We need our own black 384-well microplate for the fluorescence assays our screening customers run. They fill it by pipette or robot, spin it briefly, read it from above and throw it away. A bright well mustn't shine into a dark neighbour. They run 20 to 80 µL a well, so each should hold at least 100 µL to the brim. Samples are water, buffers and ethanol up to 70%, at -20 to 50 °C. The spin is 2,000 g in a flat carrier with 80 µL in every well, and I want 1.5 times the strength in hand. An empty plate mustn't weigh more than 85 g, because our stacker lifts whole columns of them.

It has to drop into existing equipment, so these sizes are fixed. Footprint 127.76 x 85.48 mm, ±0.25; height 14.35 ±0.25; flange round the foot 6.10 ±0.38 high. Wells on a 4.5 mm pitch, 16 rows by 24 columns, with A1's centre 12.13 and 8.99 mm from the footprint's edges. At least 1 mm of air under the wells. Our lids come 6.5 mm down over the top, which must measure 122.5 to 124.5 by 80.5 to 82.3 there. Customers also roll on sealing foil, and the sealing face may stand at most 0.76 mm above the surface around it. Plates must stack on each other and on other standard plates with tops up to 124.5 x 82.3, lift off without sticking, and leave at least 4 mm between flanges for the stacker's fingers. People should see at a glance which corner is A1.

We'll sell about 1,000,000 a year. A plastics moulding shop will make it. Their tool opens straight, with no side slides, and feeds on the press's centre line. It leaves a stub on the part, which they can cut off automatically, but nobody will trim plates by hand.

## Design

**What the spin and the equipment demand**

The outline, height and well positions are given. What remains is the wells' shape, how they hang in the frame, and how plates stack.

The spin is the governing load. I expect about 74 g of plastic, and the liquid adds 384 x 0.08 = 31 g. At 2,000 g that is 0.105 kg x 9.81 x 2,000 = 2,060 N. The plate stands on its foot in a flat carrier, so the wells hang clear and their load must reach the flange. Pipetting, foil rolling and gripping are small beside this.

**One black moulding in polystyrene**

Reading is from above, so the floors can be as opaque as the walls. One moulding in one colour gives both, with no joint to leak.

The choice is between polystyrene and polypropylene. Polypropylene resists more solvents, but it shrinks about 1.5%, or 1.9 mm over the length, and the footprint allows ±0.25. Polystyrene shrinks about 0.5%, or 0.6 mm. It is also about twice as stiff, which matters for sag in the spin. Water, buffers and ethanol up to 70% don't dissolve polystyrene, though ethanol can craze it under stress, which is to be tested. I choose medical polystyrene with carbon black.

**Getting 100 µL into a 4.5 mm pitch**

Each well is a square pocket 3.63 mm wide at the mouth, 2.67 mm at the floor and 11.56 mm deep. Its corners have a 0.6 mm radius, so that liquid has no sharp corner to climb, and a 0.2 mm chamfer eases the edge of the floor. It holds 112 µL.

A round well of the same mouth, taper and depth holds π/4 x 115.6 = 91 µL. To reach 100 at that mouth it would need steeper walls, which grip the 384 mould pins harder. The square well keeps 2.4° of draft a side.

The dividing walls are 0.87 mm thick at the mouth and 1.83 mm at the floor. They are solid. Coring them from below with 0.8 mm left on each side would leave a steel blade only 0.23 mm thick. Coring just the crossings would pierce the floor sheet, which is stretched in a spin.

The height adds up as 11.56 of well, 1.0 of floor and 1.66 of air beneath: 14.22 mm.

**Hanging the well block in its frame**

The skirt and deck are 1.2 mm thick and the flange wall is 1.5 mm. Under the deck, a channel separates the well block from the skirt. It is 2.9 mm wide along the long sides and 6.0 mm at the ends. There are three ways to carry the load across it.

- *Deck alone.* About 90 g of the 105 g hangs inside the channel, which makes 1,770 N. The long sides have half the span of the ends, so they take nearly all of it over 2 x 109 mm, or 8.1 N/mm. Even with both edges of the narrow strip held rigid, bending is 8.1 x 2.9 / 2 / (1.2²/6) = 49 MPa. Polystyrene breaks at about 45 MPa, so 1.5 times in hand allows 30.
- *Solid border.* Filling the channel adds about 18 g and brings the plate to 92 g, over the limit.
- *Ribs.* One at each end of every dividing wall makes 2 x (23 + 15) = 76. I choose these.

Each rib is 0.9 mm thick at the deck, three quarters of the deck's wall, to limit sink marks. Half a degree of draft brings it to 0.7 mm at its lower edge. The roots have a 0.5 mm radius.

If the 46 ribs on the long sides carry all 1,770 N, each takes 38 N at 5.8 mm from the middle of the foot. At the block, the rib is 10.9 mm deep and 0.8 mm thick on average, so the stress is 38 x 5.8 / (0.8 x 10.9²/6) = 14 MPa. The rib roots will see more; I estimate a peak of 23 MPa, still to be tested.

**A stack that neither wedges nor touches the foil**

With nothing to stop it, an upper plate would sink until its well floors sat on the foil below. The ribs therefore also serve as the stop. They end 1.0 mm above the foot and land on a 1 mm wide lip round the edge of the deck below. Inside 114 x 77.5 mm they step up to the level of the well floors. Floors and ribs then pass 0.66 mm above the sealed rims.

The flange's inside measures 124.69 x 82.41 mm at the seat, which at nominal passes over the largest standard top. Over our own top it has about 0.55 mm of play a side. Both walls are drafted, but the ribs land before they can wedge. Plates stack at 13.22 mm, which leaves 7.1 mm between flanges.

**Lid, foil and the A1 corner**

The upper body is 123.8 x 81.6 mm at the flange and 123.5 x 81.3 mm at the top, within the lid's range all the way down. A 6.4 mm chamfer on the body marks A1. It stops at the flange, whose inside stays unbroken to locate a stack.

The well grid stands 0.5 mm above the deck, with a 0.8 mm land outside the outer wells. The foil roller then presses on the rims and not on the deck around them. The right border carries a small oval dimple and two fine raised lines, where a changeable logo insert meets the tool.

**Tooling and the sprue**

At a million a year, injection moulding in a hardened tool is the clear route. The tool parts at the foot of the flange. One half forms the underside; the other holds 384 polished pins and a stripper plate. The stripper pushes on the rims and deck, so no ejector pin marks a well. Every main wall has at least 0.5° of draft and nothing is undercut. At an estimated 18 s a shot, the year takes 5,000 press hours.

The feed must be on the centre line. Both well counts are even, so the plate's centre falls on a crossing of walls, the thickest plastic there is. The melt enters there from below and packs from thick to thin. Gating at the flange would mark a locating face and lengthen the flow.

The stub is milled off with a 4 mm cutter inside a dish 7 mm across and 0.2 mm deep, so that any scar stays above the underside. The dish has gentle sides because this face is in tension in a spin.

**From press to bag**

Nothing is bought in except resin, pigment and bags, and nothing is assembled. The order is mould, strip, cut off the stub, cool on a flat table, inspect rims and wells, stack and bag.

**Check against the brief**

- Footprint, flange height and well positions: met as drawn, at nominal: 127.76 x 85.48 mm, 6.10 mm, and A1 at 12.13 and 8.99 mm. Moulded tolerances are to be tested.
- Height 14.10 to 14.60: met at 14.22, but only 0.12 mm above the lower limit, so shrinkage needs watching.
- Brim volume of 100 µL: met, 112 µL.
- Air under the wells: met, 1.66 mm against 1. I estimate about 0.5 mm of sag in the spin.
- Mass: met, 74 g against 85 g.
- Lid fit: met over the full 6.5 mm, with at most 123.8 x 81.6 mm and at least 123.5 x 81.3, against 122.5 to 124.5 by 80.5 to 82.3.
- Sealing face: met, 0.5 mm above the deck against 0.76.
- Stacking: met on its own kind. On the largest standard top the clearance is only 0.05 mm a side across the width, so this is to be tested with moulded plates. A footprint 0.25 mm small could bring the inside to 82.16 mm, which jams on an 82.3 mm top, so the flange wall must first go from 1.5 to 1.4 mm. The overlap is 1 mm and only weight holds a stack.
- Gap between flanges: met, 7.1 mm against 4. The ledge is 1.73 mm wide, but its rounded edges leave only about 0.65 mm flat for the stacker's fingers. Whether they hold a whole column on that is open; if they slip, the flange's 0.8 mm edge radius must shrink.
- Spin at 2,000 g: to be tested. The estimated peak leaves 45 / 23 = 1.96 times in hand, before any weakening by ethanol. For a margin of three, as I would want for repeated spins, the limit is about 1,300 g.
- Light between wells, and ethanol and temperature: to be tested.
- A1 visible: met. A plain nest still accepts a reversed plate, because the chamfer doesn't cut the flange. I have yet to ask you whether your customers' nests need a cut flange corner too.

design.py (build123d, millimetres) builds the pieces and their assembly, and ends with product, the parts list, where each made piece names the folder of its shop programs. Its other words: bodies: what moves as one, the first standing still; order: each copy with the way it comes from, and how far; carries: the load of its use; yearly: how many are made in a year; spec: the ratings, loads, sizes and flows of such a product.

FILE: design.py
"""Black 384-well microplate: one polystyrene moulding, well A1 at the back left."""

from math import atan, degrees, radians, sin, tan

from build123d import *


# Flange: ANSI/SLAS 1 footprint, ANSI/SLAS 3 medium height (SBS plate)
LENGTH, WIDTH, CORNER_R = 127.76, 85.48, 3.18
FLANGE_H, FLANGE_DRAFT, FLANGE_EDGE_R = 6.1, 2, 0.8
FLANGE_WALL = 1.5  # its inside goes over the largest SBS top, 124.5 x 82.3, and locates a stack

# Skirt and deck: the body that an SBS lid goes over; ANSI/SLAS 2 height
HEIGHT = 14.22
BODY_L, BODY_W, BODY_CORNER_R = 123.8, 81.6, 1.5
BODY_DRAFT, ROOT_R, DECK_ROOT_R, A1_CHAMFER = 1, 0.3, 0.2, 6.4
LIP_W, LIP_EDGE_R = 1, 0.3  # raised edge of the deck, level with the well rims; a stacked plate stands on it
WALL, INSIDE_R = 1.2, 0.4

# Wells: ANSI/SLAS 4 grid, centred, so that A1 lies 12.13 and 8.99 from the flange's edges
COLUMNS, ROWS, PITCH = 24, 16, 4.5
MOUTH, WELL_CORNER_R = 3.63, 0.6
WELL_FLOOR, WELL_DEPTH = 2.67, 11.56  # flat floor, 112 microlitres
WELL_FLOOR_BLEND = 0.2
FLOOR_T = 1
RIM_W, RIM_H, RIM_DRAFT = 0.8, 0.5, 5  # raised land that takes the sealing foil

# Marks on the right border of the deck
DIMPLE_AT, DIMPLE_L, DIMPLE_W, DIMPLE_ANGLE, DIMPLE_DEPTH = (59.5, -37), 2.2, 1.1, 45, 0.2
SEAM_SPAN, SEAM_W, SEAM_H = 36, 0.2, 0.05  # joint lines of a logo insert, cut into the stripper plate

# Underside
BLOCK_WALL, BLOCK_DRAFT = 1, 2  # solid dividing walls on one flat floor, packed from the sprue in its middle
RIB_T, RIB_DRAFT, RIB_ROOT_R = 0.9, 0.5, 0.5  # a rib at each end of every dividing wall bears the spin
STACK_DEPTH = 1  # the ribs end this far above the foot, on the lip of the plate below
RELIEF_L, RELIEF_W, RELIEF_SLOPE, RELIEF_R = 114, 77.5, 45, 1.5  # inside this the ribs end level with the well block
GATE_RECESS_D, GATE_RECESS_DEPTH = 7, 0.2  # sinks the sprue's scar, under the middle crossing
GATE_RECESS_DRAFT, GATE_RECESS_R = 75, 4  # a gentle dish, as this face is stretched in a spin

DECK_Z = HEIGHT - RIM_H
LEDGE_Z, CEILING_Z = FLANGE_H - WALL, DECK_Z - WALL
FLOOR_Z = HEIGHT - WELL_DEPTH - FLOOR_T
WELL_DRAFT = degrees(atan((MOUTH - WELL_FLOOR) / 2 / WELL_DEPTH))
GRID_L, GRID_W = (COLUMNS - 1) * PITCH + MOUTH, (ROWS - 1) * PITCH + MOUTH
DECK_INSET = (HEIGHT - FLANGE_H) * tan(radians(BODY_DRAFT)) + LIP_W

# Handling
WEIGHT, ROLLER_FORCE = 0.7, 40  # newtons: the empty plate, and the roller that presses a foil on
GRIP_FORCE = 26  # newtons: a gripper's hardest squeeze
RCF, FULL_GRAMS = 2000, 105  # a spin on a flat carrier, with 80 microlitres in every well
GRIP_AT = [0, -BODY_W / 2, (FLANGE_H + DECK_Z) / 2]  # where a finger or a gripper's pad takes the skirt
WELL_A1 = [-(COLUMNS - 1) * PITCH / 2, (ROWS - 1) * PITCH / 2, HEIGHT]
TIP_TRAVEL = WELL_DEPTH - 0.3  # a tip stops just above the floor


def tapered_block(length, width, depth, angle, corner_r=0):
    """A block that hangs from z = 0 and narrows downward: a well, the well block or a rib."""
    with BuildPart() as block:
        Box(length, width, depth, align=(Align.CENTER, Align.CENTER, Align.MAX))
        draft(block.faces().filter_by(Axis.Z, reverse=True), Plane.XY, -angle)
        if corner_r:
            fillet(block.edges().filter_by(Plane.XY, reverse=True), corner_r)
    return block.part


def body_outline(inset, corner_r):
    """The skirt's outline, chamfered at A1, drawn in by inset all round."""
    with BuildSketch() as outline:
        Rectangle(BODY_L, BODY_W)
        chamfer(outline.vertices().group_by(Axis.X)[0].sort_by(Axis.Y)[-1], A1_CHAMFER)
        if inset:
            offset(amount=-inset, kind=Kind.INTERSECTION)
        fillet(outline.vertices(), corner_r)
    return outline.sketch


def well():
    """The room in one well, hanging from its mouth at z = 0."""
    with BuildPart() as room:
        add(tapered_block(MOUTH, MOUTH, WELL_DEPTH, WELL_DRAFT, WELL_CORNER_R))
        chamfer(room.edges().group_by(Axis.Z)[0], WELL_FLOOR_BLEND)
    return room.part


def flange_opening(depth):
    """The room inside the flange, from the foot up."""
    with BuildPart() as room:
        with BuildSketch():
            RectangleRounded(LENGTH - 2 * FLANGE_WALL, WIDTH - 2 * FLANGE_WALL, CORNER_R - FLANGE_WALL)
        extrude(amount=depth, taper=FLANGE_DRAFT)
    return room.part


def channel(inside_r=0):
    """The room between the skirt and the well block, without ribs."""
    well_block = tapered_block(GRID_L + 2 * BLOCK_WALL, GRID_W + 2 * BLOCK_WALL, CEILING_Z, BLOCK_DRAFT, WELL_CORNER_R + BLOCK_WALL)
    with BuildPart() as room:
        add(flange_opening(LEDGE_Z))
        if inside_r:
            fillet(room.edges().group_by(Axis.Z)[-1], inside_r)
        with BuildSketch(Plane.XY.offset(LEDGE_Z)):
            add(body_outline(WALL, 2 * INSIDE_R))
        extrude(amount=CEILING_Z - LEDGE_Z, taper=BODY_DRAFT)
        with Locations((0, 0, CEILING_Z)):
            add(well_block, mode=Mode.SUBTRACT)
        if inside_r:
            fillet(room.edges().group_by(Axis.Z)[-1], inside_r)
    return room.part


def underside():
    """The room under the plate: the ribbed channel, the stacking seat and the clearance under the wells."""
    cross_rib = tapered_block(RIB_T, WIDTH, CEILING_Z, RIB_DRAFT)
    long_rib = tapered_block(LENGTH, RIB_T, CEILING_Z, RIB_DRAFT)
    with BuildPart() as relief:
        add(tapered_block(RELIEF_L, RELIEF_W, FLOOR_Z - STACK_DEPTH, -RELIEF_SLOPE))
        fillet(relief.edges().group_by(Axis.Z)[-1], RELIEF_R)
    with BuildPart() as recess:
        with BuildSketch():
            Circle(GATE_RECESS_D / 2)
        extrude(amount=GATE_RECESS_DEPTH, taper=GATE_RECESS_DRAFT)
        fillet(recess.edges().group_by(Axis.Z)[-1], GATE_RECESS_R)
    with BuildPart() as room:
        # Ribs, in line with the dividing walls, rounded into block, deck, skirt and flange
        add(channel())
        with Locations((0, 0, CEILING_Z)):
            with GridLocations(PITCH, 0, COLUMNS - 1, 1):
                add(cross_rib, mode=Mode.SUBTRACT)
            with GridLocations(0, PITCH, 1, ROWS - 1):
                add(long_rib, mode=Mode.SUBTRACT)
        flanks = room.faces().filter_by(lambda face: abs(face.normal_at().Z - sin(radians(RIB_DRAFT))) < 1e-6)
        fillet(flanks.edges().filter_by(lambda edge: edge.center().Z > STACK_DEPTH), RIB_ROOT_R)

        # Radii under the deck and the ledge
        add(channel(INSIDE_R), mode=Mode.INTERSECT)

        # Stacking seat under the ribs; clearance and gate recess under the well block
        add(flange_opening(STACK_DEPTH))
        with Locations((0, 0, FLOOR_Z)):
            add([relief.part, recess.part])
    return room.part


def outside():
    """The plate's outer form, still solid."""
    with BuildPart() as plate:
        # Flange
        with BuildSketch():
            RectangleRounded(LENGTH, WIDTH, CORNER_R)
        extrude(amount=FLANGE_H, taper=FLANGE_DRAFT)
        fillet(plate.edges().group_by(Axis.Z)[-1], FLANGE_EDGE_R)

        # Skirt, and the deck sunk inside its lip
        with BuildSketch(Plane.XY.offset(FLANGE_H)):
            add(body_outline(0, BODY_CORNER_R))
        extrude(amount=HEIGHT - FLANGE_H, taper=BODY_DRAFT)
        ledge = plate.faces().filter_by(Plane.XY).sort_by(Axis.Z)[1]
        fillet(ledge.inner_wires()[0].edges(), ROOT_R)
        with BuildSketch(Plane.XY.offset(HEIGHT)):
            add(body_outline(DECK_INSET, BODY_CORNER_R - LIP_W))
        extrude(amount=-RIM_H, taper=RIM_DRAFT, mode=Mode.SUBTRACT)
        fillet(plate.edges().group_by(Axis.Z)[-1], LIP_EDGE_R)

        # Raised rim of the grid; rim and lip blend into the deck
        with BuildSketch(Plane.XY.offset(DECK_Z)):
            RectangleRounded(GRID_L + 2 * RIM_W, GRID_W + 2 * RIM_W, WELL_CORNER_R + RIM_W)
        extrude(amount=RIM_H, taper=RIM_DRAFT)
        deck = plate.faces().filter_by(Plane.XY).sort_by(Axis.Z)[2]
        fillet(deck.edges(), DECK_ROOT_R)

        # Seams across the right border, and the oval dimple by well P24
        with BuildSketch(Plane.XY.offset(DECK_Z)):
            with Locations((GRID_L / 2, -SEAM_SPAN / 2), (GRID_L / 2, SEAM_SPAN / 2)):
                Rectangle((BODY_L - GRID_L) / 2 - DECK_INSET, SEAM_W, align=(Align.MIN, Align.CENTER))
        extrude(amount=SEAM_H)
        with BuildSketch(Plane.XY.offset(DECK_Z)):
            with Locations(DIMPLE_AT):
                Ellipse(DIMPLE_L / 2, DIMPLE_W / 2, rotation=DIMPLE_ANGLE)
        extrude(amount=-DIMPLE_DEPTH, mode=Mode.SUBTRACT)
    return plate.part


def make_plate():
    one_well = well()
    with BuildPart() as plate:
        add(outside())
        add(underside(), mode=Mode.SUBTRACT)
        with Locations((0, 0, HEIGHT)), GridLocations(PITCH, PITCH, COLUMNS, ROWS):
            add(one_well, mode=Mode.SUBTRACT)
    return plate.part


if __name__ == "__main__":
    assembly = Compound(children=[
        Location() * make_plate(),  # Plate-1
    ])

product = {
    "name": "Black 384-well microplate",
    "yearly": 1000000,
    "pieces": {"Plate": {"folder": "plate", "material": "PS medical", "finish": "black plastic"}},  # polystyrene with carbon black
    "bodies": {"plate": ["Plate-1"]},
    "order": [{"put": ["Plate-1"]}],
    "carries": [{"on": ["Plate-1"], "newtons": FULL_GRAMS / 1000 * 9.81 * RCF}],
    "spec": {
        "size": [LENGTH, WIDTH, HEIGHT],
        "grams": 74,
        "mates": [["Plate-1", "SBS plate"], ["Plate-1", "SBS top"], ["Plate-1", "wells 384"]],
        "wetted": ["Plate-1"],
        "meets": ["water", "ethanol"],  # buffers and ethanol to 70%
        "range_c": [-20, 50],
        "rcf": RCF,
        "loads": [{"on": "Plate-1", "newtons": ROLLER_FORCE, "way": [0, 0, -1], "at": [0, 0, HEIGHT]},
                  {"on": "Plate-1", "newtons": GRIP_FORCE, "way": [0, 1, 0], "at": GRIP_AT}],
        "acts": [
            {"act": "lift", "mate": "bench", "from": 0, "to": 30, "grip": "Plate-1", "at": GRIP_AT,
             "by": ["weight"], "curve": [[0, WEIGHT], [30, WEIGHT]], "source": "worked"},
            {"act": "dip tips into the wells", "mate": "tip 10", "from": 0, "to": TIP_TRAVEL, "hold": "Plate-1", "at": WELL_A1,
             "by": ["liquid drag"], "curve": [[0, 0], [TIP_TRAVEL, 0.01]], "source": "estimated"},
            {"act": "plate lid", "mate": "SBS lid", "from": 0, "to": 6.5, "hold": "Plate-1", "at": GRIP_AT,  # the hand takes the lid, which lies over this place
             "by": ["the lid's weight"], "curve": [[0, 0.2], [6.5, 0.2]], "source": "estimated"},
            {"act": "roll a foil on", "mate": "sealing foil", "from": 0, "to": GRID_L, "hold": "Plate-1", "at": WELL_A1,
             "by": ["adhesive", "roller drag"], "curve": [[0, 0], [5, 4], [GRID_L, 4]], "source": "estimated"},
            {"act": "plate in nest", "mate": "SBS nest", "from": 0, "to": FLANGE_H, "grip": "Plate-1", "at": GRIP_AT,
             "by": ["the nest's spring pusher on the flange"], "curve": [[0, 0], [2, 4], [5.5, 2], [FLANGE_H, 6]], "source": "estimated"},
            {"act": "seal peel", "mate": "sealing foil", "from": 0, "to": GRID_L, "hold": "Plate-1", "at": WELL_A1,
             "by": ["adhesive"], "curve": [[0, 0], [5, 15], [20, 10], [100, 10], [GRID_L, 0]], "source": "estimated"},
            {"act": "stack on another plate", "mate": "SBS plate", "from": 0, "to": STACK_DEPTH, "grip": "Plate-1", "at": GRIP_AT,
             "by": ["weight"], "curve": [[0, -WEIGHT], [STACK_DEPTH, -WEIGHT]], "source": "worked"},
        ],
    },
}
